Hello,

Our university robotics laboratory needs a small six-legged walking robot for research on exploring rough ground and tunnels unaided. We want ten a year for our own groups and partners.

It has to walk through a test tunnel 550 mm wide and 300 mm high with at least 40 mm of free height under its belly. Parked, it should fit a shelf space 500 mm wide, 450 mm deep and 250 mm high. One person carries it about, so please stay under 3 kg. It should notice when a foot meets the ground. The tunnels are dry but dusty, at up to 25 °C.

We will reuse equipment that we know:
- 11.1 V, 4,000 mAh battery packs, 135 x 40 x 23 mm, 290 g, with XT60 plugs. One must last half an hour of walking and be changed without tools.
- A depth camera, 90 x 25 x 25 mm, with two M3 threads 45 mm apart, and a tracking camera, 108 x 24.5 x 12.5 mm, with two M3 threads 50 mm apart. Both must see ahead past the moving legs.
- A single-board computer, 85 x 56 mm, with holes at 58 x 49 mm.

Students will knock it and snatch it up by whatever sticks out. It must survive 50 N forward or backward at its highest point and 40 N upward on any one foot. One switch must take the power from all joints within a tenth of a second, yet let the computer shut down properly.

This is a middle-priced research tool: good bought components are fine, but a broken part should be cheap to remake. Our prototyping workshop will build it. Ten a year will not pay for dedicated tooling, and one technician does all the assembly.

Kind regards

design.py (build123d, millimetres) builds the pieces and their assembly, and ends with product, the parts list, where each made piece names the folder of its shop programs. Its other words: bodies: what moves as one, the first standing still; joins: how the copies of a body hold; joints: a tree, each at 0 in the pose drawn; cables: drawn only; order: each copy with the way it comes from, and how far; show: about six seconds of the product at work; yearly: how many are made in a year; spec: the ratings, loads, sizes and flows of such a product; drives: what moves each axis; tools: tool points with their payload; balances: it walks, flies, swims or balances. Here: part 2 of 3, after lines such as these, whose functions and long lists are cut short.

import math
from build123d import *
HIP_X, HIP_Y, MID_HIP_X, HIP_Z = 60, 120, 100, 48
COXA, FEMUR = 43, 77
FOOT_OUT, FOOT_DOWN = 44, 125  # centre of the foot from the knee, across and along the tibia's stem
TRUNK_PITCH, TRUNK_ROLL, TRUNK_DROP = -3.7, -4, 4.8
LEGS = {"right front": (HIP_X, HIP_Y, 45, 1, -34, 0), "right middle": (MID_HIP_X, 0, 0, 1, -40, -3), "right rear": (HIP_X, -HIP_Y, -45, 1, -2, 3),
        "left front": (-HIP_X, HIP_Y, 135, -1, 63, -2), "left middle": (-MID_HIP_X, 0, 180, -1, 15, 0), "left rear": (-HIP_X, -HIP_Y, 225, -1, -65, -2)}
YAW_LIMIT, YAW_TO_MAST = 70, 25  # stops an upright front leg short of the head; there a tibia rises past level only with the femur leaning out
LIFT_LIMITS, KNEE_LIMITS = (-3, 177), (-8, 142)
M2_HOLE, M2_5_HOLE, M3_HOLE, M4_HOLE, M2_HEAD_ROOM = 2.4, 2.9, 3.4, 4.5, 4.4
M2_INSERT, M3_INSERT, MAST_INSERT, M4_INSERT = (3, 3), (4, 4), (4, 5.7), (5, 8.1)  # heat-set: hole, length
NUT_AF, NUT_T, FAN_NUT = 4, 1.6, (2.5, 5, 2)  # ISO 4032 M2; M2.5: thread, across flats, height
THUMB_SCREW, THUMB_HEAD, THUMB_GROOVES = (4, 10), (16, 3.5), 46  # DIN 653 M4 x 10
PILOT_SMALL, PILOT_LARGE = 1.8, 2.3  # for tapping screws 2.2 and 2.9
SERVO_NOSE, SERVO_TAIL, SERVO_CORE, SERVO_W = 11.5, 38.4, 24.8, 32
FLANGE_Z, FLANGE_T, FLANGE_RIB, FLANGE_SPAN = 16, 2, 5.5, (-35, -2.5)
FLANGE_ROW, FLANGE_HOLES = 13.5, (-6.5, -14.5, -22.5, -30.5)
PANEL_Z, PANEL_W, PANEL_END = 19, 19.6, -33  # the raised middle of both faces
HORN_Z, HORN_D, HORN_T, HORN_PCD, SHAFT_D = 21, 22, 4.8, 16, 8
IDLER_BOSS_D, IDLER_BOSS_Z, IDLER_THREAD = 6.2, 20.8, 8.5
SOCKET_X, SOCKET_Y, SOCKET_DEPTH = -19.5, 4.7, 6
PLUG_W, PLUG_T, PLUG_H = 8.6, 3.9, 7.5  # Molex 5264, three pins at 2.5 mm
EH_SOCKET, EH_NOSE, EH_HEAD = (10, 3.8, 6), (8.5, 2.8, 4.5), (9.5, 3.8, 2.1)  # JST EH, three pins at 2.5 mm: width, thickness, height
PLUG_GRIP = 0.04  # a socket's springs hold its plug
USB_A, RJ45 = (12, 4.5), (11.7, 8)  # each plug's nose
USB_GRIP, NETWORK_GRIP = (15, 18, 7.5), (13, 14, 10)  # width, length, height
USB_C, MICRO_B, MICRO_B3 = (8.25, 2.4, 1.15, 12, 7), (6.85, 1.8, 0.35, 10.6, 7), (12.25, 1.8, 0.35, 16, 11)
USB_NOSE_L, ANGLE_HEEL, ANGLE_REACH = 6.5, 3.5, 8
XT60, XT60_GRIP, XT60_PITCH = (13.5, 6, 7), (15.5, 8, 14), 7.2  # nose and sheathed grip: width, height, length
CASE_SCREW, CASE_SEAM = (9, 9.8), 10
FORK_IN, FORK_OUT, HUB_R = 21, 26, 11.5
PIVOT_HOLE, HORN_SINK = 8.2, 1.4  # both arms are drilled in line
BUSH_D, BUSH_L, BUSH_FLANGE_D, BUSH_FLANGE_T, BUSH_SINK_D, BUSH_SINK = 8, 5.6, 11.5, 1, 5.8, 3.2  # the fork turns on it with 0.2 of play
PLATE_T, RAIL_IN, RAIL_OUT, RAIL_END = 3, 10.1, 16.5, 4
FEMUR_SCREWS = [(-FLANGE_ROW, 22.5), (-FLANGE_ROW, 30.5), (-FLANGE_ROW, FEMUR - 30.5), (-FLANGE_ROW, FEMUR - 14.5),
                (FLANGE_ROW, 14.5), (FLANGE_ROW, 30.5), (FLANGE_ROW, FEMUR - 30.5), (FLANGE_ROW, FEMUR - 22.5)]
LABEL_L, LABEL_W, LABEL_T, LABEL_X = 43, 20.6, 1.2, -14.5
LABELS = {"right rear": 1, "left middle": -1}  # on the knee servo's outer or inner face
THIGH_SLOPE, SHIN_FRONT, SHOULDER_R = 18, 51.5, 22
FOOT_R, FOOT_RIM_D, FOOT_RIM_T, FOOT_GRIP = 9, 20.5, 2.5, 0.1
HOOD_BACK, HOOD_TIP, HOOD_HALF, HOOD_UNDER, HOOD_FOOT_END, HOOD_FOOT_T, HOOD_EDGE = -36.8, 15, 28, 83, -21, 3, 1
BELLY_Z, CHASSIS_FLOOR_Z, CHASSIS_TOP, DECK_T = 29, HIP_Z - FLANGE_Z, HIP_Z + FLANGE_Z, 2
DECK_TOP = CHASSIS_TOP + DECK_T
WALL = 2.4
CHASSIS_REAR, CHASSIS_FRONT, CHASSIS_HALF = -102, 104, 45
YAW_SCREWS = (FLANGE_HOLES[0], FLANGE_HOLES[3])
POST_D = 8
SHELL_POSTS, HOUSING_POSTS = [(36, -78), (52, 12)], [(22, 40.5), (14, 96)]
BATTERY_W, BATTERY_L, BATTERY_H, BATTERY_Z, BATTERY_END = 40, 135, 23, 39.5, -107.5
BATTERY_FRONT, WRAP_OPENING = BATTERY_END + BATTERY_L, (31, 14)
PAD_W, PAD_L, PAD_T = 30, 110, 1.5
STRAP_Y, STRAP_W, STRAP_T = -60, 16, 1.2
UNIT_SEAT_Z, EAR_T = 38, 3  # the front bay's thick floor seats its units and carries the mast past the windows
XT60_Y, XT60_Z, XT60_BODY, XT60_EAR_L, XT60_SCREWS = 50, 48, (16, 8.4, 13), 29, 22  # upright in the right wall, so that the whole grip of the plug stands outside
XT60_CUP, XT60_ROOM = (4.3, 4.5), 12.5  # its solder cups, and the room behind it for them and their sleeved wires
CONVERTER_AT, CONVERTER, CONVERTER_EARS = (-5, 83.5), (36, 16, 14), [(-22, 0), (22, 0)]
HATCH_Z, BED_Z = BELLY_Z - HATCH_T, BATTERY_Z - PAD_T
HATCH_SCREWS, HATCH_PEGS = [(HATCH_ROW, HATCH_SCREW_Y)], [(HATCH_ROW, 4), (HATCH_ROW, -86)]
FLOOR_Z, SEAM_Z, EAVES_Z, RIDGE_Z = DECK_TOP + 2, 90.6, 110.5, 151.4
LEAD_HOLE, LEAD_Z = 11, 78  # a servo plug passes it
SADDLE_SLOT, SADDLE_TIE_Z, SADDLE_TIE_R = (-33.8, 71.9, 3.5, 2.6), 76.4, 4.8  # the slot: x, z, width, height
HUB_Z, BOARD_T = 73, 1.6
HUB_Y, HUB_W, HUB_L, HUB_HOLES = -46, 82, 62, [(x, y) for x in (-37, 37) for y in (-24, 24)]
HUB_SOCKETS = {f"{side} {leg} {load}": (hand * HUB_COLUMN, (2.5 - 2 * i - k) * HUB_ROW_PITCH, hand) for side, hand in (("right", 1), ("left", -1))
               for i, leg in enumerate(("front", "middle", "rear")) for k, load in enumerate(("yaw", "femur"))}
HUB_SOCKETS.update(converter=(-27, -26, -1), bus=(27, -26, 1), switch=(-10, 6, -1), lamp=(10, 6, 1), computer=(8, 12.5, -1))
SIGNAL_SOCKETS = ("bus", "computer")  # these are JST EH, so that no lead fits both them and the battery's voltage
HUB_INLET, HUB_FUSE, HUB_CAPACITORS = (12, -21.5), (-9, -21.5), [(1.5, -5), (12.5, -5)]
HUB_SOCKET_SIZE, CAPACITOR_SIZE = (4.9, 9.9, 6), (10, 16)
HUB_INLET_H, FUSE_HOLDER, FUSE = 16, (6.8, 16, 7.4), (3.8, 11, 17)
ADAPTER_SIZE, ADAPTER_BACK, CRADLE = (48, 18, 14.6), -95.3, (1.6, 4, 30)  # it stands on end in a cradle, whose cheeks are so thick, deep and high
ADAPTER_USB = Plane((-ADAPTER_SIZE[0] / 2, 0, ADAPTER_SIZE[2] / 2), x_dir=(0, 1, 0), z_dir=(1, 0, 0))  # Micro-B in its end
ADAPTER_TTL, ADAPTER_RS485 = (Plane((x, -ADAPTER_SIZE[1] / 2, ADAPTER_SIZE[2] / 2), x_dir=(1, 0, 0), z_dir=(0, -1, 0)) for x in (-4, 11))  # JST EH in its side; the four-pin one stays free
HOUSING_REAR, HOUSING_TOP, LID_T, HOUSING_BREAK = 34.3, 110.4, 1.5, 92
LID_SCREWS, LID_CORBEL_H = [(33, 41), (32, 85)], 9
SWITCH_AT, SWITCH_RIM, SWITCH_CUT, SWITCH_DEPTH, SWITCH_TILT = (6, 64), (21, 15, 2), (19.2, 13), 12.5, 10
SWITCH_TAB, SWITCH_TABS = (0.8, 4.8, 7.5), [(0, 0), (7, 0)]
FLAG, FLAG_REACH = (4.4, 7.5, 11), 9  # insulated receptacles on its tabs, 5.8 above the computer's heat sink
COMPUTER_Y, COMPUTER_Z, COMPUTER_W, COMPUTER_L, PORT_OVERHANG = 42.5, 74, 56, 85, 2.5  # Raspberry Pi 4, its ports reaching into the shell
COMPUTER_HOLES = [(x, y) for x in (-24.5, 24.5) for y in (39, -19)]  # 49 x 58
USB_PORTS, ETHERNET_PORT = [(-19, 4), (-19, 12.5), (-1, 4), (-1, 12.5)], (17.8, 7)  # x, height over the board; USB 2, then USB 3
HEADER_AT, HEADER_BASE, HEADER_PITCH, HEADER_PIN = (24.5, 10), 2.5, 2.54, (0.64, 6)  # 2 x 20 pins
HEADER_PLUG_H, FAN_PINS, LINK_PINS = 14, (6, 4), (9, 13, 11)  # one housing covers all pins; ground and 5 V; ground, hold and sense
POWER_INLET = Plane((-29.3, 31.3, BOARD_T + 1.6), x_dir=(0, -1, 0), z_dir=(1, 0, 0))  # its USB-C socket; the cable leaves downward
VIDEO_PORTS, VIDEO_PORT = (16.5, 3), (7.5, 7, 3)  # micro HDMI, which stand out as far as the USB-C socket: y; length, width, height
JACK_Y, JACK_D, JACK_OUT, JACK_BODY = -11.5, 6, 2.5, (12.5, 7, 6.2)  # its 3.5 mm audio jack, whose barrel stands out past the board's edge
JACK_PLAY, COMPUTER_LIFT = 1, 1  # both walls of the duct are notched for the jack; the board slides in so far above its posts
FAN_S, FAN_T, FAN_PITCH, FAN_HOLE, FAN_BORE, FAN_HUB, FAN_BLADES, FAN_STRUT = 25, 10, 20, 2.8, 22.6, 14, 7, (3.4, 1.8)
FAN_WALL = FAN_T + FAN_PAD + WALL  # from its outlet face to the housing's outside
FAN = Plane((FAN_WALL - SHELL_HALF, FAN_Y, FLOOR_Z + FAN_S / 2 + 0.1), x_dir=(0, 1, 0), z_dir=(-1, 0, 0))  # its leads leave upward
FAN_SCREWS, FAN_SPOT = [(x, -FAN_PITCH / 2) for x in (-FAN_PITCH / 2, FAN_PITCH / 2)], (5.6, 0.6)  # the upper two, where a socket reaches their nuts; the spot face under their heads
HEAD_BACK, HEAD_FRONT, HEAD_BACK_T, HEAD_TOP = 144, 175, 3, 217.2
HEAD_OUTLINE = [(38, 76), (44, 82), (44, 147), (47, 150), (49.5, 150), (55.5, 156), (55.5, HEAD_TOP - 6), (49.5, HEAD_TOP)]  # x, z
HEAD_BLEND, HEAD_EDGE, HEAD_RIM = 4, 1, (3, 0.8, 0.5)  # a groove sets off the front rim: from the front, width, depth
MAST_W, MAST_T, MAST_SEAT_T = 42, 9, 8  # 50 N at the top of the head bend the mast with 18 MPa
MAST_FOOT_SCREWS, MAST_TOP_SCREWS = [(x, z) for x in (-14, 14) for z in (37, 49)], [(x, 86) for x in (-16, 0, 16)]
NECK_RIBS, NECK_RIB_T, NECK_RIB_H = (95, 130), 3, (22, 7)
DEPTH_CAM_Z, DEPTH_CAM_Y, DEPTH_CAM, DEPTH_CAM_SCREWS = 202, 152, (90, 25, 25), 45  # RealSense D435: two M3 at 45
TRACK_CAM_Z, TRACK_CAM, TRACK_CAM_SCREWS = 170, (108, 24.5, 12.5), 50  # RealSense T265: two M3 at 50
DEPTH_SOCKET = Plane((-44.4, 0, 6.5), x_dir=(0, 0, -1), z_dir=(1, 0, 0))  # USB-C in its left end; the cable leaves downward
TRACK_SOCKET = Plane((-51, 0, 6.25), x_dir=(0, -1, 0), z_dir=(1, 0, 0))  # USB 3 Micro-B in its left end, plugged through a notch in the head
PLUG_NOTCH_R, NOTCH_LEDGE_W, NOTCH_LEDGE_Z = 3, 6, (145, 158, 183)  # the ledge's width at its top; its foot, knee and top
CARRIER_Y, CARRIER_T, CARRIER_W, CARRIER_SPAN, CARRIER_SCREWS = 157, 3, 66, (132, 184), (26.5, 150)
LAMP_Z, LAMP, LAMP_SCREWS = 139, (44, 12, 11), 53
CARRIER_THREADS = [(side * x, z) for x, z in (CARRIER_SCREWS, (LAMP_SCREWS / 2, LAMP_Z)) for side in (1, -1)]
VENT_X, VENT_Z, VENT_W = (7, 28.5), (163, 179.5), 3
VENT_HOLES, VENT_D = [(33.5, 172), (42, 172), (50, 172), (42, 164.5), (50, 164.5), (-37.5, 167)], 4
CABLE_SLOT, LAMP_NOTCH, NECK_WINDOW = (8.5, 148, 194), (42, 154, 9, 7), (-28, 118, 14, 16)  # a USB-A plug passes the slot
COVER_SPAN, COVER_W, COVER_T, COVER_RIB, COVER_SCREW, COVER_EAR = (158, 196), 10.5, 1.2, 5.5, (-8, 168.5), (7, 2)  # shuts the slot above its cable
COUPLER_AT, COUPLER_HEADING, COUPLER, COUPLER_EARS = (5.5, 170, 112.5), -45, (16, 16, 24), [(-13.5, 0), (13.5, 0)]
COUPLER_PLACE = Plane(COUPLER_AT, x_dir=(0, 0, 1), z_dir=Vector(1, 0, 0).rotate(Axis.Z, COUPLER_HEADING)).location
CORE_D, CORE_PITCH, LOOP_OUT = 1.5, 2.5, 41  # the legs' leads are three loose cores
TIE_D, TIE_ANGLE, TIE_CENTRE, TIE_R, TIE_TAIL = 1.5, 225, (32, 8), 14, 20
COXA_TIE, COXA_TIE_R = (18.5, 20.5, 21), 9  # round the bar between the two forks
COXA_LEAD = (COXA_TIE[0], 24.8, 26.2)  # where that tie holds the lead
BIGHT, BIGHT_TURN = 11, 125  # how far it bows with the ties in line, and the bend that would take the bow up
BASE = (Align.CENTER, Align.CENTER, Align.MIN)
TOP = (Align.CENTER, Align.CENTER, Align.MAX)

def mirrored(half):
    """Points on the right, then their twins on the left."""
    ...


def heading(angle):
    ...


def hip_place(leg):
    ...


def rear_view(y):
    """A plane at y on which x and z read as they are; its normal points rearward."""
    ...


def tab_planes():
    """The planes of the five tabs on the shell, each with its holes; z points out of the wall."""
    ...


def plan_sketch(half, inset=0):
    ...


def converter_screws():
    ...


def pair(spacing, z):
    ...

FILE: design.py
def coupler_seat():
    """The slanted block between the neck's ribs."""
    with BuildPart() as seat:
        with Locations(COUPLER_PLACE * Pos(0, 0, EAR_T)):
            Box(NECK_RIBS[1] - NECK_RIBS[0] + NECK_RIB_T, COUPLER[1] + 2 * WALL, 2 * COUPLER[2], align=BASE)
        with Locations((0, HEAD_BACK + HEAD_EDGE, COUPLER_AT[2])):
            Box(2 * HEAD_OUTLINE[1][0] - WALL, HEAD_FRONT - HEAD_BACK - HEAD_EDGE, HEAD_TOP, align=(Align.CENTER, Align.MIN, Align.CENTER), mode=Mode.INTERSECT)
    return seat.part


def rim_groove(front):
    """Runs behind the head's front face, over the top and the shoulders; its front flank slopes, so that it prints."""
    behind, width, depth = HEAD_RIM
    with BuildPart() as groove:
        with Locations((0, HEAD_FRONT - behind, HEAD_OUTLINE[-2][1])):
            Box(2 * HEAD_TOP, width, HEAD_TOP, align=(Align.CENTER, Align.MAX, Align.MIN))
        extrude(Pos(0, -behind, 0) * front, amount=-width, taper=math.degrees(math.atan2(depth, width)), mode=Mode.SUBTRACT)
    return groove.part


def make_camera_housing():
    inside, left = HEAD_BACK + HEAD_BACK_T, -HEAD_OUTLINE[5][0]
    carrier_screws = mirrored([CARRIER_SCREWS])
    with BuildPart() as head:
        extrude(rear_view(HEAD_BACK) * plan_sketch(HEAD_OUTLINE), amount=HEAD_FRONT - HEAD_BACK, dir=(0, 1, 0))
        fillet(head.edges().filter_by(Axis.Y).filter_by_position(Axis.Z, HEAD_OUTLINE[5][1], HEAD_TOP), HEAD_BLEND)
        chamfer(head.faces().sort_by(Axis.Y)[0].edges(), HEAD_EDGE)
        add(rim_groove(head.faces().sort_by(Axis.Y)[-1]), mode=Mode.SUBTRACT)
        chamfer(head.faces().sort_by(Axis.Y)[-1].edges(), HEAD_EDGE)
        extrude(rear_view(inside) * plan_sketch(HEAD_OUTLINE, WALL), amount=HEAD_FRONT, dir=(0, 1, 0), mode=Mode.SUBTRACT)
        for z, height in zip(NECK_RIBS, NECK_RIB_H):
            with Locations((0, inside, z)):
                Box(2 * HEAD_OUTLINE[1][0] - WALL, height, NECK_RIB_T, align=(Align.CENTER, Align.MIN, Align.CENTER))
        with Locations((0, HEAD_BACK, NECK_RIBS[0])):  # seat of the mast, between the lower rib and the bottom wall
            Box(MAST_W + 4, MAST_SEAT_T, NECK_RIBS[0] - HEAD_OUTLINE[0][1], align=(Align.CENTER, Align.MIN, Align.MAX))
        for spots, top in ((pair(DEPTH_CAM_SCREWS, DEPTH_CAM_Z), DEPTH_CAM_Y), (carrier_screws, CARRIER_Y)):
            with BuildSketch(rear_view(inside)):
                with Locations(*spots):
                    Circle(POST_D / 2 + 0.5)
            extrude(amount=inside - top)
        with BuildSketch(rear_view(inside)), Locations(COVER_SCREW):
            Circle(COVER_EAR[0] / 2)
        extrude(amount=-POST_D)
        add(coupler_seat())
        with Locations(COUPLER_PLACE):  # room for the coupler and its plug, and pilots for its screws
            Box(COUPLER[0] + 0.6, COUPLER[1] + 0.6, COUPLER[2] + 0.3, align=BASE, mode=Mode.SUBTRACT)
            Box(NETWORK_GRIP[2] + 3, NETWORK_GRIP[0] + 1, 2 * COUPLER[2] + 2, align=BASE, mode=Mode.SUBTRACT)
            Box(2 * COUPLER_EARS[1][0] + 8, COUPLER[1] + 0.6, 2 * EAR_T, mode=Mode.SUBTRACT)
            with Locations(*COUPLER_EARS):
                Cylinder(PILOT_LARGE / 2, EAR_T + 8, align=BASE, mode=Mode.SUBTRACT)
        with BuildSketch(Plane.YZ.offset(left)), Locations((CARRIER_Y, TRACK_CAM_Z)):  # notch for the tracking camera's plug
            RectangleRounded(HEAD_FRONT, MICRO_B3[3] + 2, PLUG_NOTCH_R, align=(Align.MIN, Align.CENTER))
        extrude(amount=WALL + 0.5, both=True, mode=Mode.SUBTRACT)
        with BuildSketch(rear_view(inside)):  # the ledge behind it
            (foot, knee, top), neck = NOTCH_LEDGE_Z, WALL - HEAD_OUTLINE[2][0]
            Polygon((left, foot), (neck, foot), (neck, knee), (left + NOTCH_LEDGE_W, top), (left, top), align=None)
            add(plan_sketch(HEAD_OUTLINE, WALL / 2), mode=Mode.INTERSECT)
        extrude(amount=inside - CARRIER_Y)
        with BuildSketch(rear_view(CARRIER_Y + CARRIER_T - 0.5)):  # the tracking camera's round ends
            with Locations((0, TRACK_CAM_Z)):
                SlotOverall(TRACK_CAM[0] + 0.5, TRACK_CAM[1] + 0.5)
        extrude(amount=-HEAD_FRONT, mode=Mode.SUBTRACT)
        with BuildSketch(rear_view(HEAD_BACK)):
            with Locations(*pair(DEPTH_CAM_SCREWS, DEPTH_CAM_Z), *carrier_screws):
                Circle(M3_HOLE / 2)
            with Locations(*MAST_TOP_SCREWS):
                Circle(MAST_INSERT[0] / 2)
            with Locations(COVER_SCREW):
                Circle(PILOT_LARGE / 2)
        extrude(amount=HEAD_BACK - CARRIER_Y, mode=Mode.SUBTRACT)
        with BuildSketch(rear_view(HEAD_BACK)):
            with Locations(*[spot for z in VENT_Z for spot in pair(sum(VENT_X), z)]):
                Rectangle(VENT_X[1] - VENT_X[0], VENT_W)
            with Locations(*VENT_HOLES):
                Circle(VENT_D / 2)
            with Locations((0, sum(CABLE_SLOT[1:]) / 2)):
                RectangleRounded(CABLE_SLOT[0], CABLE_SLOT[2] - CABLE_SLOT[1], 1)
            for x, z, width, height in (LAMP_NOTCH, NECK_WINDOW):
                with Locations((x, z)):
                    RectangleRounded(width, height, 1)
        extrude(amount=-HEAD_BACK_T, mode=Mode.SUBTRACT)
    return head.part


def make_slot_cover():
    """Its x and y are the head's x and z; it lies on the head's back."""
    low, high = COVER_SPAN
    with BuildPart() as cover:
        with BuildSketch(), Locations((0, (low + high) / 2)):
            RectangleRounded(COVER_W, high - low, 1)
        extrude(amount=COVER_T)
        with BuildSketch(Plane.XZ.offset(-high)):
            with Locations((0, COVER_RIB / 2)):
                Circle(COVER_RIB / 2)
            Rectangle(COVER_RIB, COVER_RIB / 2, align=(Align.CENTER, Align.MIN))
        extrude(amount=high - low)
        with Locations(COVER_SCREW):
            Cylinder(COVER_EAR[0] / 2, COVER_EAR[1], align=BASE)
            Cylinder(M3_HOLE / 2, COVER_EAR[1], align=BASE, mode=Mode.SUBTRACT)
    return cover.part


def make_carrier():
    """Carries and cools the tracking camera and the lamp; its x and y are the head's x and z."""
    with BuildPart() as carrier:
        with BuildSketch():
            with Locations((0, sum(CARRIER_SPAN) / 2)):
                RectangleRounded(CARRIER_W, CARRIER_SPAN[1] - CARRIER_SPAN[0], 3)
            with Locations(*pair(TRACK_CAM_SCREWS, TRACK_CAM_Z)):
                Circle(M3_HOLE / 2, mode=Mode.SUBTRACT)
            with Locations(*CARRIER_THREADS):
                Circle(1.5, mode=Mode.SUBTRACT)  # tapped M3
        extrude(amount=CARRIER_T)
    return carrier.part


# ---------------------------------------------------------------- bought units
def make_servo_case():
    rib_z = FLANGE_Z - FLANGE_RIB
    holes = [(x, y) for x in FLANGE_HOLES for y in (-FLANGE_ROW, FLANGE_ROW)]
    with BuildPart() as case:
        with BuildSketch() as core:
            with Locations((SERVO_NOSE, 0)):
                Rectangle(SERVO_NOSE + SERVO_TAIL, SERVO_CORE, align=(Align.MAX, Align.CENTER))
            fillet(core.vertices().group_by(Axis.X)[-1], 3)
        extrude(amount=FLANGE_Z)
        with BuildSketch(Plane.XY.offset(CASE_SEAM)):  # seam between the case's sections
            add(core.sketch)
            offset(core.sketch, amount=-0.3, mode=Mode.SUBTRACT)
        extrude(amount=0.5, mode=Mode.SUBTRACT)
        with Locations((sum(FLANGE_SPAN) / 2, 0, rib_z)):
            Box(FLANGE_SPAN[1] - FLANGE_SPAN[0], SERVO_W, FLANGE_RIB, align=BASE)
        with Locations(*[(x, y + math.copysign(0.2, y), FLANGE_Z - FLANGE_T) for x, y in holes]):  # pockets that hold the nuts
            Box(NUT_AF + 0.1, 5.2, NUT_T + 0.1, align=TOP, mode=Mode.SUBTRACT)
        with Locations(*[(x, y, rib_z) for x, y in holes]):
            Cylinder(1.05, FLANGE_RIB, align=BASE, mode=Mode.SUBTRACT)
        mirror(about=Plane.XY)
        with BuildSketch(Plane.XY.offset(FLANGE_Z)):
            with Locations((PANEL_END / 2, 0)):
                RectangleRounded(-PANEL_END, PANEL_W, 1)
            Circle(HORN_D / 2 + 0.4, mode=Mode.SUBTRACT)
        extrude(amount=PANEL_Z - FLANGE_Z)
        with BuildSketch(Plane.XY.offset(-FLANGE_Z)):
            with Locations((PANEL_END / 2, 0)):
                RectangleRounded(-PANEL_END, PANEL_W, 1)
            Circle(PANEL_W / 2 - 0.5)
        extrude(amount=FLANGE_Z - PANEL_Z)
        with Locations((0, 0, -PANEL_Z)):
            Cylinder(IDLER_BOSS_D / 2, IDLER_BOSS_Z - PANEL_Z, align=TOP)
        with Locations((0, 0, -IDLER_BOSS_Z)):
            Cylinder(1.5, IDLER_THREAD, align=BASE, mode=Mode.SUBTRACT)
        with Locations((0, 0, FLANGE_Z)):
            Cylinder(SHAFT_D / 2 + 0.04, 6, align=TOP, mode=Mode.SUBTRACT)
        with Locations((SOCKET_X, SOCKET_Y, -PANEL_Z), (SOCKET_X, -SOCKET_Y, -PANEL_Z)):
            Box(PLUG_T - PLUG_GRIP, PLUG_W - PLUG_GRIP, SOCKET_DEPTH, align=BASE, mode=Mode.SUBTRACT)
        with Locations((-28, 0, -PANEL_Z)):  # status lamp
            Box(4, 5, 0.5, align=BASE, mode=Mode.SUBTRACT)
        with Locations((-22, 0, PANEL_Z)):  # field of the type plate
            Box(5, PANEL_W - 3, 0.3, align=TOP, mode=Mode.SUBTRACT)
        with Locations((CASE_SCREW[0], CASE_SCREW[1], FLANGE_Z), (CASE_SCREW[0], -CASE_SCREW[1], FLANGE_Z)):  # heads of the case screws
            Cone(1.7, 1.2, 1, align=BASE)
            for turn in (0, 90):
                Box(1.8, 0.5, 1, rotation=(0, 0, turn), align=BASE, mode=Mode.SUBTRACT)
    return case.part


def make_servo_horn():
    with BuildPart() as horn:
        with Locations((0, 0, HORN_Z)):
            Cylinder(HORN_D / 2, HORN_T, align=TOP)
            Cylinder(SHAFT_D / 2, HORN_Z - FLANGE_Z + 5.9, align=TOP)
        chamfer(horn.faces().sort_by(Axis.Z)[-1].edges(), 0.4)
        with Locations((0, 0, HORN_Z)):
            Hole(3, 1)
            with PolarLocations(HORN_PCD / 2, 4):
                Hole(1, HORN_T)
    return horn.part


def make_servo_plug():
    """Its nose is at z = 0, its wires leave at the top."""
    with BuildPart() as plug:
        Box(PLUG_T, PLUG_W, PLUG_H, align=BASE)
        chamfer(plug.edges().group_by(Axis.Z)[0], 0.4)
        with Locations((0, 0, PLUG_H)), GridLocations(0, CORE_PITCH, 1, 3):
            Box(2.2, 1.8, 1, align=TOP, mode=Mode.SUBTRACT)
    return plug.part


def make_hub_socket():
    with BuildPart() as socket:
        Box(*HUB_SOCKET_SIZE, align=BASE)
        with Locations((0, 0, 1)):
            Box(PLUG_T - PLUG_GRIP, PLUG_W - PLUG_GRIP, PLUG_H, align=BASE, mode=Mode.SUBTRACT)
    return socket.part


def eh_well(pins=3):
    """The room in a JST EH socket, whose mouth is at z = 0."""
    with BuildPart() as well:
        Box(EH_NOSE[0] + (pins - 3) * CORE_PITCH - PLUG_GRIP, EH_NOSE[1] - PLUG_GRIP, EH_NOSE[2], align=TOP)
    return well.part


def make_signal_socket():
    with BuildPart() as socket:
        Box(*EH_SOCKET, align=TOP)
        add(eh_well(), mode=Mode.SUBTRACT)
    return socket.part


def make_signal_plug():
    """Its shoulder is at z = 0, its wires leave at the top."""
    with BuildPart() as plug:
        Box(*EH_NOSE, align=TOP)
        chamfer(plug.edges().group_by(Axis.Z)[0], 0.4)
        Box(*EH_HEAD, align=BASE)
    return plug.part


def make_header_plug():
    """Its mouth is at z = 0, its wires leave at the top."""
    with BuildPart() as plug:
        Box(2 * HEADER_PITCH, 20 * HEADER_PITCH, HEADER_PLUG_H, align=BASE)
        with GridLocations(HEADER_PITCH, HEADER_PITCH, 2, 20):
            Box(HEADER_PIN[0] - PLUG_GRIP, HEADER_PIN[0], HEADER_PIN[1] + 1, align=BASE, mode=Mode.SUBTRACT)
    return plug.part


def make_fan_frame():
    """Its outlet face is at z = 0, and it blows toward -z."""
    with BuildPart() as frame:
        with BuildSketch():
            RectangleRounded(FAN_S, FAN_S, 2.1)
            Circle(FAN_BORE / 2, mode=Mode.SUBTRACT)
            with GridLocations(FAN_PITCH, FAN_PITCH, 2, 2):
                Circle(FAN_HOLE / 2, mode=Mode.SUBTRACT)
        extrude(amount=FAN_T)
        with BuildSketch():  # the motor's base on three struts
            Circle(FAN_HUB / 2)
            with PolarLocations(0, 3, -90):
                Rectangle(FAN_BORE / 2 + 0.5, FAN_STRUT[0], align=(Align.MIN, Align.CENTER))
        extrude(amount=FAN_STRUT[1])
    return frame.part


def make_fan_rotor():
    low, high, tip = FAN_STRUT[1] + 0.4, FAN_T - 0.5, FAN_BORE / 2 - 0.4
    with BuildPart() as blade:  # drawn flat
        with Locations((FAN_HUB / 2 - 1.5, 0, (low + high) / 2)):
            Box(tip, 7.5, 0.7, rotation=(50, 0, 0), align=(Align.MIN, Align.CENTER, Align.CENTER))
        Cylinder(tip, FAN_T, align=BASE, mode=Mode.INTERSECT)
    with BuildPart() as rotor:
        with Locations((0, 0, low)):
            Cylinder(FAN_HUB / 2, high - low, align=BASE)
        with PolarLocations(0, FAN_BLADES):
            add(blade.part)
    return rotor.part


def make_capacitor():
    with BuildPart() as can:
        Cylinder(CAPACITOR_SIZE[0] / 2, CAPACITOR_SIZE[1], align=BASE)
        fillet(can.edges().sort_by(Axis.Z)[-1], 0.6)
    return can.part


def make_battery():
    with BuildPart() as pack:
        Box(BATTERY_W, BATTERY_L, BATTERY_H, align=(Align.CENTER, Align.MIN, Align.MIN))
        fillet(pack.edges(), 3)
        with BuildSketch(Plane.XZ), Locations((0, BATTERY_H / 2)):  # the shrink wrap leaves its end open
            RectangleRounded(*WRAP_OPENING, 6)
        extrude(amount=-0.4, mode=Mode.SUBTRACT)
    return pack.part


def make_battery_pad():
    with BuildPart() as pad:
        Box(PAD_W, PAD_L, PAD_T, align=BASE)
    return pad.part


def make_battery_strap():
    height = BATTERY_Z + BATTERY_H - HATCH_Z
    with BuildPart() as strap:
        with BuildSketch(Plane.XZ):
            with Locations((0, height / 2)):
                RectangleRounded(BATTERY_W + 2 * STRAP_T, height + 2 * STRAP_T, 2)
                RectangleRounded(BATTERY_W, height, 0.8, mode=Mode.SUBTRACT)
        extrude(amount=STRAP_W / 2, both=True)
    return strap.part


def eared_unit(size, ears):
    """A bought unit that stands on two ears."""
    with BuildPart() as unit:
        Box(*size, align=BASE)
        fillet(unit.edges().filter_by(Axis.Z), 1.5)
        with BuildSketch():
            SlotCenterPoint((0, 0), ears[1], 7)
            with Locations(*ears):
                Circle(1.6, mode=Mode.SUBTRACT)
        extrude(amount=EAR_T)
    return unit.part


def xt60_sketch(size, grip=0):
    """Two cut corners key it."""
    with BuildSketch() as outline:
        Rectangle(size[0] - grip, size[1] - grip)
        chamfer(outline.vertices().group_by(Axis.X)[0], size[1] / 4)
    return outline.sketch


def xt60_socket(length):
    """Its mouth is at z = 0."""
    with BuildPart() as socket:
        Box(*XT60_BODY[:2], length, align=TOP)
        extrude(xt60_sketch(XT60, PLUG_GRIP), amount=XT60[2], dir=(0, 0, -1), mode=Mode.SUBTRACT)
    return socket.part


def make_battery_socket():
    with BuildPart() as socket:
        add(xt60_socket(XT60_BODY[2]))
        with Locations(*[(x, y, -XT60_BODY[2]) for x, y in pair(XT60_PITCH, 0)]):
            Cylinder(XT60_CUP[0] / 2, XT60_CUP[1], align=TOP)
        with BuildSketch(Plane.XY.offset(-WALL)):
            SlotOverall(XT60_EAR_L, XT60_BODY[1])
            Rectangle(*XT60_BODY[:2], mode=Mode.SUBTRACT)
            with Locations(*pair(XT60_SCREWS, 0)):
                Circle(1.25, mode=Mode.SUBTRACT)  # tapped M2.5
        extrude(amount=-EAR_T)
    return socket.part


def make_hub_inlet():
    return xt60_socket(HUB_INLET_H)

def make_battery_plug():
    """Its shoulder is at z = 0 and it plugs toward -z."""
    with BuildPart() as plug:
        extrude(xt60_sketch(XT60_GRIP), amount=XT60_GRIP[2], dir=(0, 0, 1))
        extrude(xt60_sketch(XT60), amount=XT60[2], dir=(0, 0, -1))
    return plug.part


def make_fuse_holder():
    with BuildPart() as holder:
        Box(*FUSE_HOLDER, align=BASE)
        Box(*FUSE, align=BASE)
    return holder.part


def make_converter():
    with BuildPart() as converter:
        add(eared_unit(CONVERTER, CONVERTER_EARS))
        with Locations((0, 0, CONVERTER[2])), GridLocations(4, 0, 8, 1):
            Box(2, CONVERTER[1], 4, mode=Mode.SUBTRACT)
    return converter.part


def usb_nose(kind, grip=0):
    with BuildPart() as nose:
        with BuildSketch():
            RectangleRounded(kind[0] - grip, kind[1] - grip, kind[2] - grip / 2)
        extrude(amount=USB_NOSE_L)
    return nose.part


def make_bus_adapter():
    with BuildPart() as adapter:
        Box(*ADAPTER_SIZE, align=BASE)
        fillet(adapter.edges().filter_by(Axis.Z), 2)
        for port, pins in ((ADAPTER_TTL, 3), (ADAPTER_RS485, 4)):
            with Locations(port):
                add(eh_well(pins), mode=Mode.SUBTRACT)
        with Locations(ADAPTER_USB):
            add(usb_nose(MICRO_B, PLUG_GRIP), mode=Mode.SUBTRACT)
    return adapter.part


def make_computer():
    edge = -COMPUTER_L / 2 - PORT_OVERHANG
    with BuildPart() as computer:
        with BuildSketch():
            RectangleRounded(COMPUTER_W, COMPUTER_L, 3)
            with Locations(*COMPUTER_HOLES):
                Circle(1.35, mode=Mode.SUBTRACT)
        extrude(amount=BOARD_T)
        with Locations(*[(x, edge, BOARD_T) for x, _ in USB_PORTS[::2]]):
            Box(14.5, 17, 16, align=(Align.CENTER, Align.MIN, Align.MIN))
        with Locations((ETHERNET_PORT[0], edge, BOARD_T)):
            Box(16, 21, 13.5, align=(Align.CENTER, Align.MIN, Align.MIN))
        with Locations(*[(x, edge, BOARD_T + z) for x, z in USB_PORTS]):
            Box(USB_A[0] - PLUG_GRIP, 18, USB_A[1] - PLUG_GRIP, mode=Mode.SUBTRACT)
        with Locations((ETHERNET_PORT[0], edge, BOARD_T + ETHERNET_PORT[1])):
            Box(RJ45[0] - PLUG_GRIP, 24, RJ45[1] - PLUG_GRIP, mode=Mode.SUBTRACT)
        with Locations(POWER_INLET):
            Box(9, 3.3, USB_NOSE_L + 1, align=BASE)
            add(usb_nose(USB_C, PLUG_GRIP), mode=Mode.SUBTRACT)
        with Locations(*[(POWER_INLET.origin.X, y, BOARD_T) for y in VIDEO_PORTS]):
            Box(*VIDEO_PORT, align=(Align.MIN, Align.CENTER, Align.MIN))
        with Locations((-COMPUTER_W / 2, JACK_Y, BOARD_T + JACK_BODY[2] / 2)):
            Box(*JACK_BODY, align=(Align.MIN, Align.CENTER, Align.CENTER))
            Cylinder(JACK_D / 2, JACK_OUT, rotation=(0, -90, 0), align=BASE)
        with Locations((4.5, 13, BOARD_T)):  # processor under its heat sink, whose fins lie along the fan's stream
            Box(18, 20, 3, align=BASE)
            with GridLocations(0, 3.8, 1, 6):
                Box(18, 1, 7, align=BASE)
        with Locations((*HEADER_AT, BOARD_T)):
            Box(2 * HEADER_PITCH, 20 * HEADER_PITCH, HEADER_BASE, align=BASE)
            with GridLocations(HEADER_PITCH, HEADER_PITCH, 2, 20):
                Box(HEADER_PIN[0], HEADER_PIN[0], HEADER_BASE + HEADER_PIN[1], align=BASE)
    return computer.part


def make_usb_plug(length=USB_GRIP[1]):
    """USB-A; its shoulder is at y = 0 and it plugs toward +y."""
    with BuildPart() as plug:
        Box(USB_GRIP[0], length, USB_GRIP[2], align=(Align.CENTER, Align.MAX, Align.CENTER))
        fillet(plug.edges().filter_by(Axis.Y), 2)
        Box(USB_A[0], 18, USB_A[1])
    return plug.part


def make_network_plug():
    """RJ45; its shoulder is at y = 0 and it plugs toward +y."""
    with BuildPart() as plug:
        Box(*NETWORK_GRIP, align=(Align.CENTER, Align.MAX, Align.CENTER))
        chamfer(plug.edges().group_by(Axis.Y)[0], 2)
        Box(RJ45[0], 24, RJ45[1])
    return plug.part


def make_network_coupler():
    """Its free socket is at z = 0, between its ears."""
    with BuildPart() as coupler:
        add(eared_unit(COUPLER, COUPLER_EARS))
        with Locations((0, 0, COUPLER[2])):
            Box(RJ45[1] - PLUG_GRIP, RJ45[0] - PLUG_GRIP, 24, mode=Mode.SUBTRACT)
        Box(RJ45[1], RJ45[0], 20, mode=Mode.SUBTRACT)
    return coupler.part


def make_angled_plug(kind):
    """Its shoulder is at z = 0, it plugs toward +z and its cable leaves toward +y."""
    with BuildPart() as plug:
        with Locations((0, ANGLE_REACH, 0)):
            Box(kind[3], ANGLE_REACH + ANGLE_HEEL, kind[4], align=(Align.CENTER, Align.MAX, Align.MAX))
        fillet(plug.edges().filter_by(Axis.Y), 1.5)
        add(usb_nose(kind))
    return plug.part


def camera(size, screws, lenses, socket, kind):
    """A bar with round ends; its back is at z = 0, with two M3 threads. Its socket lies in a flat at one end."""
    with BuildPart() as body:
        with BuildSketch():
            SlotOverall(size[0], size[1])
        extrude(amount=size[2])
        fillet(body.faces().sort_by(Axis.Z)[-1].edges(), 1.5)
        for x, d in lenses:
            with Locations((x, 0, size[2])):
                Hole(d / 2, 1)
        with Locations(*pair(screws, 0)):
            Cylinder(1.5, 4, align=BASE, mode=Mode.SUBTRACT)
        with Locations(socket):
            add(usb_nose(kind, PLUG_GRIP), mode=Mode.SUBTRACT)
            with Locations((0, -ANGLE_HEEL - 0.5)):
                Box(kind[3] + 0.6, size[1], kind[4], align=(Align.CENTER, Align.MIN, Align.MAX), mode=Mode.SUBTRACT)
    return body.part


def make_depth_camera():
    return camera(DEPTH_CAM, DEPTH_CAM_SCREWS, [(-32.5, 8), (-17.5, 9), (11, 11), (32.5, 9)], DEPTH_SOCKET, USB_C)


def make_tracking_camera():
    return camera(TRACK_CAM, TRACK_CAM_SCREWS, [(-23, 13), (41, 13)], TRACK_SOCKET, MICRO_B3)


def make_lamp():
    with BuildPart() as lamp:
        add(eared_unit(LAMP, pair(LAMP_SCREWS, 0)))
        with Locations((0, 0, LAMP[2])), GridLocations(14, 0, 3, 1):
            Cone(2, 5, 4, align=TOP, mode=Mode.SUBTRACT)
    return lamp.part


def make_switch_housing():
    (length, width, rim), (cut_l, cut_w) = SWITCH_RIM, SWITCH_CUT
    with BuildPart() as housing:
        Box(length, width, rim, align=BASE)
        fillet(housing.edges().filter_by(Axis.Z), 1)
        chamfer(housing.faces().sort_by(Axis.Z)[-1].edges(), 0.5)
        Box(cut_l - 0.3, cut_w - 0.3, SWITCH_DEPTH, align=TOP)
        with BuildSketch(Plane.XZ):  # snap wedges at both ends
            end = cut_l / 2 - 0.2
            Polygon((end, -0.8), (end + 0.75, -2.9), (end, -8.1), align=None)
            mirror(about=Plane.YZ)
        extrude(amount=2.9, both=True)
        with Locations((0, 0, -4.6)):  # well for the rocker
            Box(cut_l - 2.3, cut_w - 1.7, length, align=BASE, mode=Mode.SUBTRACT)
        with Locations((0, 0, rim / 2)):
            Cylinder(0.65, cut_w - 0.8, rotation=(90, 0, 0), mode=Mode.SUBTRACT)
        with Locations(*[(x, y, -SWITCH_DEPTH) for x, y in SWITCH_TABS]):
            Box(*SWITCH_TAB, align=TOP)
    return housing.part


def make_tab_receptacle():
    """Its mouth is at z = 0, and its wire leaves toward +y."""
    with BuildPart() as flag:
        Box(*FLAG, align=TOP)
        with Locations((0, 0, -FLAG[2])):
            Box(FLAG[0], FLAG_REACH, FLAG[0], align=(Align.CENTER, Align.MIN, Align.MIN))
        Box(SWITCH_TAB[0] - PLUG_GRIP, *SWITCH_TAB[1:], align=TOP, mode=Mode.SUBTRACT)
    return flag.part


def make_switch_rocker():
    r, slope, top = SWITCH_CUT[0] / 2 - 1.3, math.tan(math.radians(SWITCH_TILT)), 1.3
    with BuildPart() as rocker:
        with BuildSketch(Plane.XZ):
            Circle(r)
            Polygon((0, top), (r, top + r * slope), (r, -2), (-r, -2), (-r, top + r * slope), align=None, mode=Mode.INTERSECT)
        extrude(amount=SWITCH_CUT[1] / 2 - 1, both=True)
        Cylinder(0.6, SWITCH_CUT[1] - 0.9, rotation=(90, 0, 0))
    return rocker.part


def make_screw(d, length, head_d, head_h, drive, pointed=False):
    """Pan or button head (drive "cross" or a hexagon's size), or a cap head if it is as high as the thread is wide."""
    with BuildPart() as screw:
        with BuildSketch(Plane.XZ):
            crown = [(head_d / 2, head_h - 0.25), (head_d / 2 - 0.25, head_h)] if head_h >= d else [(head_d / 2, 0.4 * head_h), (0.3 * head_d, head_h)]
            tip = [(0.1 * d, -length), (d / 2, 0.8 * d - length)] if pointed else [(0.38 * d, -length), (d / 2, 0.12 * d - length)]
            Polygon((0, -length), *tip, (d / 2, 0), (head_d / 2, 0), *crown, (0, head_h), align=None)
        revolve(axis=Axis.Z)
        with BuildSketch(Plane.XY.offset(head_h)):
            if drive == "cross":
                Rectangle(0.5 * head_d, 0.12 * head_d)
                Rectangle(0.12 * head_d, 0.5 * head_d)
            else:
                RegularPolygon(drive / 2, 6, major_radius=False)
        extrude(amount=-0.55 * head_h, mode=Mode.SUBTRACT)
    return screw.part


def make_thumb_screw():
    (d, length), (head_d, head_h) = THUMB_SCREW, THUMB_HEAD
    with BuildPart() as screw:
        Cylinder(head_d / 2, head_h, align=BASE)
        chamfer(screw.edges().filter_by(GeomType.CIRCLE), 0.4)
        with PolarLocations(head_d / 2, THUMB_GROOVES):
            Box(0.6, 0.6, head_h, rotation=(0, 0, 45), align=BASE, mode=Mode.SUBTRACT)
        Cylinder(d / 2, length, align=TOP)
        chamfer(screw.faces().sort_by(Axis.Z)[0].edges(), 0.4)
    return screw.part


def make_nut(d, across, height):
    with BuildPart() as nut:
        with BuildSketch():
            RegularPolygon(across / 2, 6, major_radius=False, rotation=30)
            Circle(d / 2, mode=Mode.SUBTRACT)
        extrude(amount=height)
    return nut.part


def make_ring(bore, outside, height, align=BASE):
    with BuildPart() as ring:
        Cylinder(outside / 2, height, align=align)
        Cylinder(bore / 2, height, align=align, mode=Mode.SUBTRACT)
    return ring.part


# ---------------------------------------------------------------- where everything goes
TRUNK = Pos(0, 0, -TRUNK_DROP) * Rot(TRUNK_PITCH, TRUNK_ROLL, 0)
FLIP = Rot(180, 0, 0)
PLACES, BODIES, JOINS, JOINTS, DRIVES, CABLES = {}, {"trunk": []}, [], [], [], []


def point(frame, *xyz):
    return (frame * Pos(*xyz)).position


def way(frame, *xyz):
    return point(frame, *xyz) - frame.position


def put(piece, body, *places):
    """Places copies of a piece on a body and gives their names."""
    names = []
    for place in places:
        PLACES.setdefault(piece, []).append(place)
        names.append(f"{piece}-{len(PLACES[piece])}")
    BODIES.setdefault(body, []).extend(names)
    return names


def step(copies, frame=None, side=(0, 0, 1), travel=20):
    """One step of the order: the copies come from that side of the frame."""
    return {"put": copies, "from": list(way(frame, *side)), "travel": travel} if frame else {"put": copies}


def join(copies, other, how):
    JOINS.extend([copy, other[0], how] for copy in copies)


def hinge(name, on, moves, frame, axis, limits, now):
    JOINTS.append({"name": name, "type": "hinge", "on": on, "moves": moves, "at": list(frame.position), "axis": list(way(frame, *axis)), "range": [round(v - now, 1) for v in limits]})


def bent(frame, corners, d):
    """Points and directions of a cable through these corners, each rounded with a little over three diameters."""
    corners, radius = [Vector(c) for c in corners], 3.15 * d
    ways = [(b - a).normalized() for a, b in zip(corners, corners[1:])]
    spots = [(corners[0], ways[0])]
    for corner, a, b in zip(corners[1:], ways, ways[1:]):
        reach = radius * math.tan(math.radians(a.get_angle(b)) / 2)
        spots += [(corner - a * reach, a), (corner + b * reach, b)]
    spots.append((corners[-1], ways[-1]))
    apart = [s for s, after in zip(spots, spots[1:]) if (s[0] - after[0]).length > 1.5] + spots[-1:]
    return [(point(frame, *p), way(frame, *t)) for p, t in apart]


def cable(d, finish, *runs):
    """runs: a body, then its points and directions."""
    CABLES.append({"d": d, "finish": finish, "through": [[body, list(p), list(t.normalized())] for body, spots in runs for p, t in spots]})


def at(frame, spot, direction):
    return [(point(frame, *spot), way(frame, *direction))]


def core_runs(side, core, spots):
    """One of three cores side by side; spots: body, frame, then place, direction and step from core to core, whose y counts toward that side."""
    sided = lambda v: Vector(v[0], side * v[1], v[2])
    return [(body, at(frame, sided(spot) + sided(apart) * core, sided(direction))) for body, frame, spot, direction, apart in spots]


def loop(frame, radius):
    """One turn of a cable tie about the frame's z."""
    return sum([at(frame, heading(-a) * radius, heading(-a - 90)) for a in range(0, 361, 60)], [])


def knee_angle(knee):
    """How far the knee is opened when the foot is on the floor."""
    low, high = KNEE_LIMITS[0], 60
    for _ in range(30):
        middle = (low + high) / 2
        low, high = (middle, high) if point(knee * Rot(0, -middle, 0), FOOT_OUT, 0, -FOOT_DOWN).Z < FOOT_R else (low, middle)
    return low


def servo(name, case_body, horn_body, place, horn_place):
    unit = put("Servo case", case_body, place) + put("Servo horn", horn_body, horn_place)
    # 1.5 N m at stall and 59 rpm at 12 V; its maker advises a fifth of the stall torque for steady motion
    DRIVES.append({"joint": name, "by": unit, "rated": 0.3, "peak": 1.5, "speed": 354, "brake": False})
    return unit


def flange_nuts(body, place, holes):
    """Steps that slide nuts into a servo's flanges; holes: x, y, face."""
    spots = lambda side: [place * Pos(x, y, face * (FLANGE_Z - FLANGE_T - NUT_T / 2) - NUT_T / 2) for x, y, face in holes if y * side > 0]
    return [step(put("Flange nut", body, *spots(side)), place, (0, side, 0), 8) for side in (1, -1)]


def pivot(body, fork_body, case, place, horn_place):
    """The thrust washer's step, and the steps that fasten a fork to its servo."""
    back = place * FLIP
    face = IDLER_BOSS_Z + BUSH_L + BUSH_FLANGE_T
    washer = step(put("Thrust washer", body, back * Pos(0, 0, PANEL_Z)), back, travel=8)
    join(washer["put"], case, "press")  # its inner tabs grip the boss; they are drawn as a tight bore
    screws = [horn_place * Rot(0, 0, 90 * k) * Pos(HORN_PCD / 2, 0, FORK_OUT - HORN_SINK) for k in range(4)]
    return washer, [step(put("Idler bush", body, back * Pos(0, 0, face)), back, travel=8), step(put("Idler screw", body, back * Pos(0, 0, face - BUSH_SINK)), back, travel=14),
                    step(put("Screw M2x8", fork_body, *screws), place, travel=10)]


def plug(body, case, place, side):
    """The step that puts a plug into one of a servo's two sockets."""
    seat = place * Pos(SOCKET_X, side * SOCKET_Y, SOCKET_DEPTH - PANEL_Z) * FLIP
    copy = put("Servo plug", body, seat)
    join(copy, case, "press")  # contact springs and a friction lock
    return step(copy, seat, travel=8)


def build_leg(leg):
    """Places one leg; gives the steps for its yaw servo, the screws over the deck, and the leg itself."""
    _, _, _, hand, yaw, lean = LEGS[leg]
    coxa_body, femur_body, tibia_body = (f"{leg} {link}" for link in ("coxa", "femur", "tibia"))
    hip = TRUNK * hip_place(leg)
    coxa = hip * Pos(0, 0, HIP_Z) * Rot(0, 0, yaw)
    femur = coxa * Pos(COXA, 0, 0) * Rot(0, lean, 0)
    opened = knee_angle(femur * Pos(0, 0, FEMUR))
    tibia = femur * Pos(0, 0, FEMUR) * Rot(0, -opened, 0)
    POSE[leg], FEET[leg] = (yaw, lean, opened), point(tibia, FOOT_OUT, 0, -FOOT_DOWN)
    inward = YAW_TO_MAST if "front" in leg else YAW_LIMIT
    hinge(f"{leg} yaw", "trunk", coxa_body, coxa, (0, 0, 1), sorted((-hand * YAW_LIMIT, hand * inward)), yaw)
    hinge(f"{leg} lift", coxa_body, femur_body, femur, (0, 1, 0), LIFT_LIMITS, lean)
    hinge(f"{leg} knee", femur_body, tibia_body, tibia, (0, -1, 0), KNEE_LIMITS, opened)

    # horns face down at the hip and forward on the femur
    across = lambda along: Plane((0, 0, 0), x_dir=(0, 0, along), z_dir=(0, hand, 0)).location
    yaw_at, yaw_horn = hip * Pos(0, 0, HIP_Z) * FLIP, coxa * FLIP
    lift_at, lift_horn = femur * across(-1), coxa * Pos(COXA, 0, 0) * across(-1)
    knee_at, knee_horn = femur * Pos(0, 0, FEMUR) * across(1), tibia * Rot(0, THIGH_SLOPE, 0) * across(1)
    yaw_servo = servo(f"{leg} yaw", "trunk", coxa_body, yaw_at, yaw_horn)
    lift_servo = servo(f"{leg} lift", femur_body, coxa_body, lift_at, lift_horn)
    knee_servo = servo(f"{leg} knee", femur_body, tibia_body, knee_at, knee_horn)
    yaw_washer, yaw_fixing = pivot("trunk", coxa_body, yaw_servo, yaw_at, yaw_horn)
    lift_washer, lift_fixing = pivot(femur_body, coxa_body, lift_servo, lift_at, lift_horn)
    knee_washer, knee_fixing = pivot(femur_body, tibia_body, knee_servo, knee_at, knee_horn)

    plate = lambda side: put("Femur plate", femur_body, femur * rear_view(side * (FLANGE_Z + PLATE_T / 2) + PLATE_T / 2).location)
    steps = [step(plate(-hand)), step(lift_servo, lift_at, travel=30), step(knee_servo, knee_at, travel=30)]
    steps += flange_nuts(femur_body, lift_at, [(-z, -hand * x, face) for x, z in FEMUR_SCREWS if z < FEMUR / 2 for face in (1, -1)])
    steps += flange_nuts(femur_body, knee_at, [(z - FEMUR, hand * x, face) for x, z in FEMUR_SCREWS if z > FEMUR / 2 for face in (1, -1)])
    steps.append(step(plate(hand), femur, (0, hand, 0)))
    for side in (1, -1):
        screws = [femur * Pos(x, side * (FLANGE_Z + PLATE_T), z) * Rot(-90 * side, 0, 0) for x, z in FEMUR_SCREWS]
        steps.append(step(put("Screw M2x8", femur_body, *screws), femur, (0, side, 0), 12))
    if leg in LABELS:
        side = hand * LABELS[leg]
        label = put("Label plate", femur_body, knee_at * Pos(LABEL_X, side * SERVO_CORE / 2, 0) * Rot(-90 * side, 0, 0))
        join(label, knee_servo, "glue")  # double-sided tape
        steps.append(step(label, knee_at, (0, side, 0), 10))
    shin, foot = put("Tibia", tibia_body, tibia), put("Foot", tibia_body, tibia * Pos(FOOT_OUT, 0, -FOOT_DOWN))
    join(foot, shin, "press")
    TOOLS.append({"on": foot[0], "at": list(FEET[leg]), "payload_kg": 0})  # a foot; the head is the only payload
    steps += [knee_washer, step(shin, tibia, (1, 0, 0), 45), *knee_fixing, step(foot, tibia, (0, 0, -1), 28)]
    steps += [lift_washer, step(put("Coxa", coxa_body, coxa), coxa, (-1, 0, 0), 40), *lift_fixing]

    # Two leads come from the hub: one to the yaw servo, and one past it to the lift servo, which passes it on to the knee.
    # Both are tied to the saddle. From there that lead runs in a bight round the yaw axis to its tie on the coxa, so that yaw only bends it.
    plugs = [plug(*p) for p in (("trunk", yaw_servo, yaw_at, -hand), (femur_body, lift_servo, lift_at, hand), (femur_body, lift_servo, lift_at, -hand), (femur_body, knee_servo, knee_at, -hand))]
    out = PANEL_Z - SOCKET_DEPTH + PLUG_H
    under_hood = lambda *spots: [point(hip_place(leg), x, hand * y, z) for x, y, z in spots]
    LEAD_ENDS[f"{leg} yaw"] = under_hood((SOCKET_X, SOCKET_Y, HIP_Z + out), (SOCKET_X, SOCKET_Y, LEAD_Z), (HOOD_BACK - 6, 0, LEAD_Z))
    LEAD_ENDS[f"{leg} femur"] = under_hood((-26, 0, LEAD_Z), (HOOD_BACK - 6, -2.6, LEAD_Z))
    bend = math.degrees(math.atan2(COXA_LEAD[1], COXA_LEAD[0])) - hand * yaw
    bight = heading(bend / 2 - 90) * BIGHT * (1 - bend / BIGHT_TURN) + Vector(0, 0, LEAD_Z + 0.5)
    COXA_RUNS[leg] = [("trunk", hip, (-16, -1.5, LEAD_Z + 0.5), (1, -0.35, 0), (0, 0, CORE_D)), ("trunk", hip, tuple(bight), tuple(heading(bend / 2)), (0, 0, CORE_D)),
                      (coxa_body, coxa, COXA_LEAD, (1, 0.6, -0.4), (0, 1.2, -1.1)), (coxa_body, coxa, (29, 33, 8), (0.2, 0.1, -1), (0, 1.6, 0)),
                      (coxa_body, coxa, (COXA - 5, 35, -2), (1, 0.1, 0), (0, 1.6, 0)), (femur_body, femur, (2, 35, 9), (-0.2, -0.1, 1), (-1, 1.3, 0)),
                      (femur_body, femur, (-SOCKET_Y, out, -SOCKET_X), (0, -1, 0), (-CORE_PITCH, 0, 0))]
    to_knee = [(femur_body, femur, (SOCKET_Y, out, -SOCKET_X), (0, 1, 0), (CORE_PITCH, 0, 0)), (femur_body, femur, (0, LOOP_OUT, FEMUR / 2), (-0.3, 0, 1), (1.6, 0, 0.5)),
               (femur_body, femur, (-SOCKET_Y, out, FEMUR + SOCKET_X), (0, -1, 0), (CORE_PITCH, 0, 0))]
    for core in (-1, 0, 1):
        cable(CORE_D, "black PVC", *core_runs(-hand, core, to_knee))
    cable(TIE_D, "black nylon", (coxa_body, loop(coxa * Pos(COXA_TIE[0], -hand * COXA_TIE[1], COXA_TIE[2]) * Rot(0, 90, 0), COXA_TIE_R)))
    cable(TIE_D, "black nylon", ("trunk", loop(hip * Pos(SADDLE_SLOT[0], 0, SADDLE_TIE_Z) * Rot(0, 90, 0), SADDLE_TIE_R)))

    rows = (-FLANGE_ROW, FLANGE_ROW)
    seat = [step(yaw_servo, hip, travel=45), *flange_nuts("trunk", yaw_at, [(x, y, face) for x in YAW_SCREWS for y in rows for face in (1, -1)]),
            step(put("Screw M2x8", "trunk", *[hip * Pos(x, y, BELLY_Z) * FLIP for x in YAW_SCREWS for y in rows]), hip, (0, 0, -1), 12)]
    over = [step(put("Screw M2x6", "trunk", *[hip * Pos(YAW_SCREWS[0], y, DECK_TOP) for y in rows]), hip, travel=10), yaw_washer]
    hung = [{"group": leg, "steps": steps + plugs[1:]}, step([f"@{leg}"], coxa, (1, 0, 0), 40), *yaw_fixing, plugs[0],
            {"put": put("Hood", "trunk", hip), "path": [list(way(hip, 0, 0, 16)), list(way(hip, 0, -math.copysign(30, yaw), 0)), list(way(hip, 0, 0, 80))]},
            step(put("Screw M2x10", "trunk", *[hip * Pos(YAW_SCREWS[1], y, DECK_TOP + HOOD_FOOT_T) for y in rows]), hip, travel=45)]
    return seat, over, hung


def fixed(piece, *places):
    return put(piece, "trunk", *[TRUNK * place for place in places])


def down(copies, travel=20):
    return step(copies, TRUNK, travel=travel)


def inserts(size, host, places):
    copies = fixed(f"Insert {size}", *places)
    join(copies, host, "press")  # melted in and held by their knurl, which is drawn plain
    return step(copies, TRUNK * places[0], travel=8)


def level(spots, z, dy=0):
    return [Pos(x, y + dy, z) for x, y in spots]


def facing(spots, y, forward):
    """Places at (x, z) on the plane y, with z pointing forward (1) or rearward (-1)."""
    return [Pos(x, y, z) * Rot(-90 * forward, 0, 0) for x, z in spots]


def plugged(piece, host, place, side=(0, 0, 1), travel=10):
    copy = fixed(piece, place)
    join(copy, host, "press")
    return step(copy, TRUNK * place, side, travel)


def along(copies, *moves):
    """A step whose way out is these moves in the trunk's frame."""
    return {"put": copies, "path": [list(way(TRUNK, *move)) for move in moves]}


POSE, FEET, LEAD_ENDS, COXA_RUNS, TOOLS = {}, {}, {}, {}, []
chassis = fixed("Chassis", Pos())
seats, overs, hungs = zip(*[build_leg(leg) for leg in LEGS])
FORWARD, REARWARD = (0, 1, 0), (0, -1, 0)

# chassis, power parts, yaw servos and deck
ORDER = [step(chassis), inserts("M3", chassis, level(mirrored(SHELL_POSTS + HOUSING_POSTS), CHASSIS_TOP)), inserts("M3 long", chassis, facing(MAST_FOOT_SCREWS, CHASSIS_FRONT, 1)),
         inserts("M4", chassis, [place * FLIP for place in level(mirrored(HATCH_SCREWS), BELLY_Z)])]
INLET = Plane((CHASSIS_HALF, XT60_Y, XT60_Z), x_dir=(0, 0, 1), z_dir=(1, 0, 0)).location
battery_socket = fixed("Battery socket", INLET)
ORDER += [down(fixed("Converter", Pos(*CONVERTER_AT, UNIT_SEAT_Z)), 35), down(fixed("Unit screw", *level(converter_screws(), UNIT_SEAT_Z + EAR_T)), 35),
          along(battery_socket, (-WALL - 0.1, 0, 0), (0, 0, 35)), step(fixed("Screw M2.5x6", *[INLET * Pos(x, y, 0) for x, y in pair(XT60_SCREWS, 0)]), TRUNK, (1, 0, 0), 10),
          *sum(seats, []), down(fixed("Deck", Pos(0, 0, CHASSIS_TOP))), *sum(overs, [])]

# shell base and front housing
shell_base, housing = fixed("Shell base", Pos()), fixed("Front housing", Pos())
tab_inserts = lambda host, upper: [inserts("M2", host, [plane.location * Pos(x, y, 0) for x, y in holes if (y > 0) == upper]) for plane, holes in tab_planes()]
FAN_AXIS, FAN_HOLES = TRUNK * FAN.location, [FAN.location * Pos(x, y, 0) for x, y in FAN_SCREWS]
fan = put("Fan frame", "trunk", FAN_AXIS) + put("Fan rotor", "fan rotor", FAN_AXIS)
JOINTS.append({"name": "fan", "type": "hinge", "on": "trunk", "moves": "fan rotor", "at": list(FAN_AXIS.position), "axis": list(way(FAN_AXIS, 0, 0, 1))})
ORDER += [{"group": "shell base", "steps": [step(shell_base), *tab_inserts(shell_base, False)]}, down(["@shell base"], 30),
          {"group": "front housing", "steps": [
              step(housing), inserts("M3", housing, level(mirrored(LID_SCREWS), HOUSING_TOP)), along(fan, (20, 0, 0), (0, 0, 45)),
              along(fixed("Fan nut", *[hole * FLIP * Rot(0, 0, 30) for hole in FAN_HOLES]), (8, 0, 0), (0, 0, 45)),
              step(fixed("Screw M2.5x16", *[hole * Pos(0, 0, FAN_WALL - FAN_SPOT[1]) for hole in FAN_HOLES]), FAN_AXIS)]}, down(["@front housing"], 50),
          down(fixed("Screw M3x8", *level(mirrored(SHELL_POSTS + HOUSING_POSTS[:1]), FLOOR_Z)), 50), down(fixed("Screw M3x8", *level(mirrored(HOUSING_POSTS[1:]), FLOOR_Z)), 50)]

# computer, hub and bus adapter
PORT_Y, PORT_Z = COMPUTER_Y - COMPUTER_L / 2 - PORT_OVERHANG, COMPUTER_Z + BOARD_T
HUB, COMPUTER = Pos(0, HUB_Y, HUB_Z + BOARD_T), Pos(0, COMPUTER_Y, COMPUTER_Z)
HUB_PLUG, POWER_PLUG = HUB * Pos(*HUB_INLET, HUB_INLET_H) * Rot(0, 0, -90), COMPUTER * POWER_INLET.location
ADAPTER = Plane((0, ADAPTER_BACK, FLOOR_Z + ADAPTER_SIZE[0] / 2), x_dir=(0, 0, -1), z_dir=(0, 1, 0)).location
ADAPTER_PLUG, BUS_PLUG, HEADER = ADAPTER * ADAPTER_USB.location, ADAPTER * ADAPTER_TTL.location, COMPUTER * Pos(*HEADER_AT, BOARD_T + HEADER_BASE)
hub_seat = lambda name: HUB * Pos(*HUB_SOCKETS[name][:2], 0) * (Pos(0, 0, EH_SOCKET[2]) if name in SIGNAL_SOCKETS else Rot(0, 0, -90 * HUB_SOCKETS[name][2]))
hub, hub_inlet = fixed("Hub board", HUB * Pos(0, 0, -BOARD_T)), fixed("Hub inlet", HUB_PLUG)
hub_sockets = {name: fixed("Signal socket" if name in SIGNAL_SOCKETS else "Hub socket", hub_seat(name)) for name in HUB_SOCKETS}
hub_parts = sum(hub_sockets.values(), hub_inlet) + fixed("Fuse holder", HUB * Pos(*HUB_FUSE, 0)) + fixed("Capacitor", *[HUB * Pos(x, y, 0) for x, y in HUB_CAPACITORS])
join(hub_parts, hub, "solder")
adapter, computer = fixed("Bus adapter", ADAPTER), fixed("Computer", COMPUTER)
join(adapter, shell_base, "glue")  # double-sided tape
power_plug = fixed("Power plug", POWER_PLUG)
join(power_plug, computer, "press")  # contact springs
usb_plug = lambda k, piece="USB plug": plugged(piece, computer, Pos(USB_PORTS[k][0], PORT_Y, PORT_Z + USB_PORTS[k][1]), REARWARD, 10)
to_hub = lambda name: plugged("Signal plug", hub_sockets[name], hub_seat(name)) if name in SIGNAL_SOCKETS else plugged("Servo plug", hub_sockets[name], hub_seat(name) * Pos(0, 0, 1))
ASIDE = (-POWER_INLET.origin.X - COMPUTER_W / 2) / 2  # centres the computer with its side sockets in the duct, on its way in
ORDER += [along(computer, (ASIDE, 0, COMPUTER_LIFT), (0, -12, 0), (0, 0, 45)), along(adapter, (0, CRADLE[1] + 1, 0), (0, 0, 35)), {"group": "hub", "steps": [step(hub), down(hub_parts)]}, down(["@hub"], 50),
          down(fixed("Board screw", *level(HUB_HOLES, HUB_Z + BOARD_T, HUB_Y), *level(COMPUTER_HOLES, PORT_Z, COMPUTER_Y)), 45),
          along(power_plug, (-USB_NOSE_L - 0.1, 0, 0), (0, 0, 12), (16, 0, 0), (0, 0, 35)), plugged("Adapter plug", adapter, ADAPTER_PLUG, (0, 0, -1)), usb_plug(0), usb_plug(1, "Boot stick"),
          plugged("Signal plug", adapter, BUS_PLUG), plugged("Header plug", computer, HEADER), plugged("Hub plug", hub_inlet, HUB_PLUG), *[to_hub(name) for name in HUB_SOCKETS if name not in ("lamp", "switch")]]

# head, built aside
eye = lambda y, z: facing([(0, z)], y, 1)[0]
head, depth_camera = fixed("Camera housing", Pos()), fixed("Depth camera", eye(DEPTH_CAM_Y, DEPTH_CAM_Z))
CARRIER_FRONT = CARRIER_Y + CARRIER_T
DEPTH_PLUG, TRACK_PLUG = eye(DEPTH_CAM_Y, DEPTH_CAM_Z) * DEPTH_SOCKET.location, eye(CARRIER_FRONT, TRACK_CAM_Z) * TRACK_SOCKET.location
COUPLER_TOP, INWARD = COUPLER_PLACE * Pos(0, 0, COUPLER[2]), (0, 0, -1)
tracking_camera, coupler = fixed("Tracking camera", eye(CARRIER_FRONT, TRACK_CAM_Z)), fixed("Network coupler", COUPLER_PLACE)
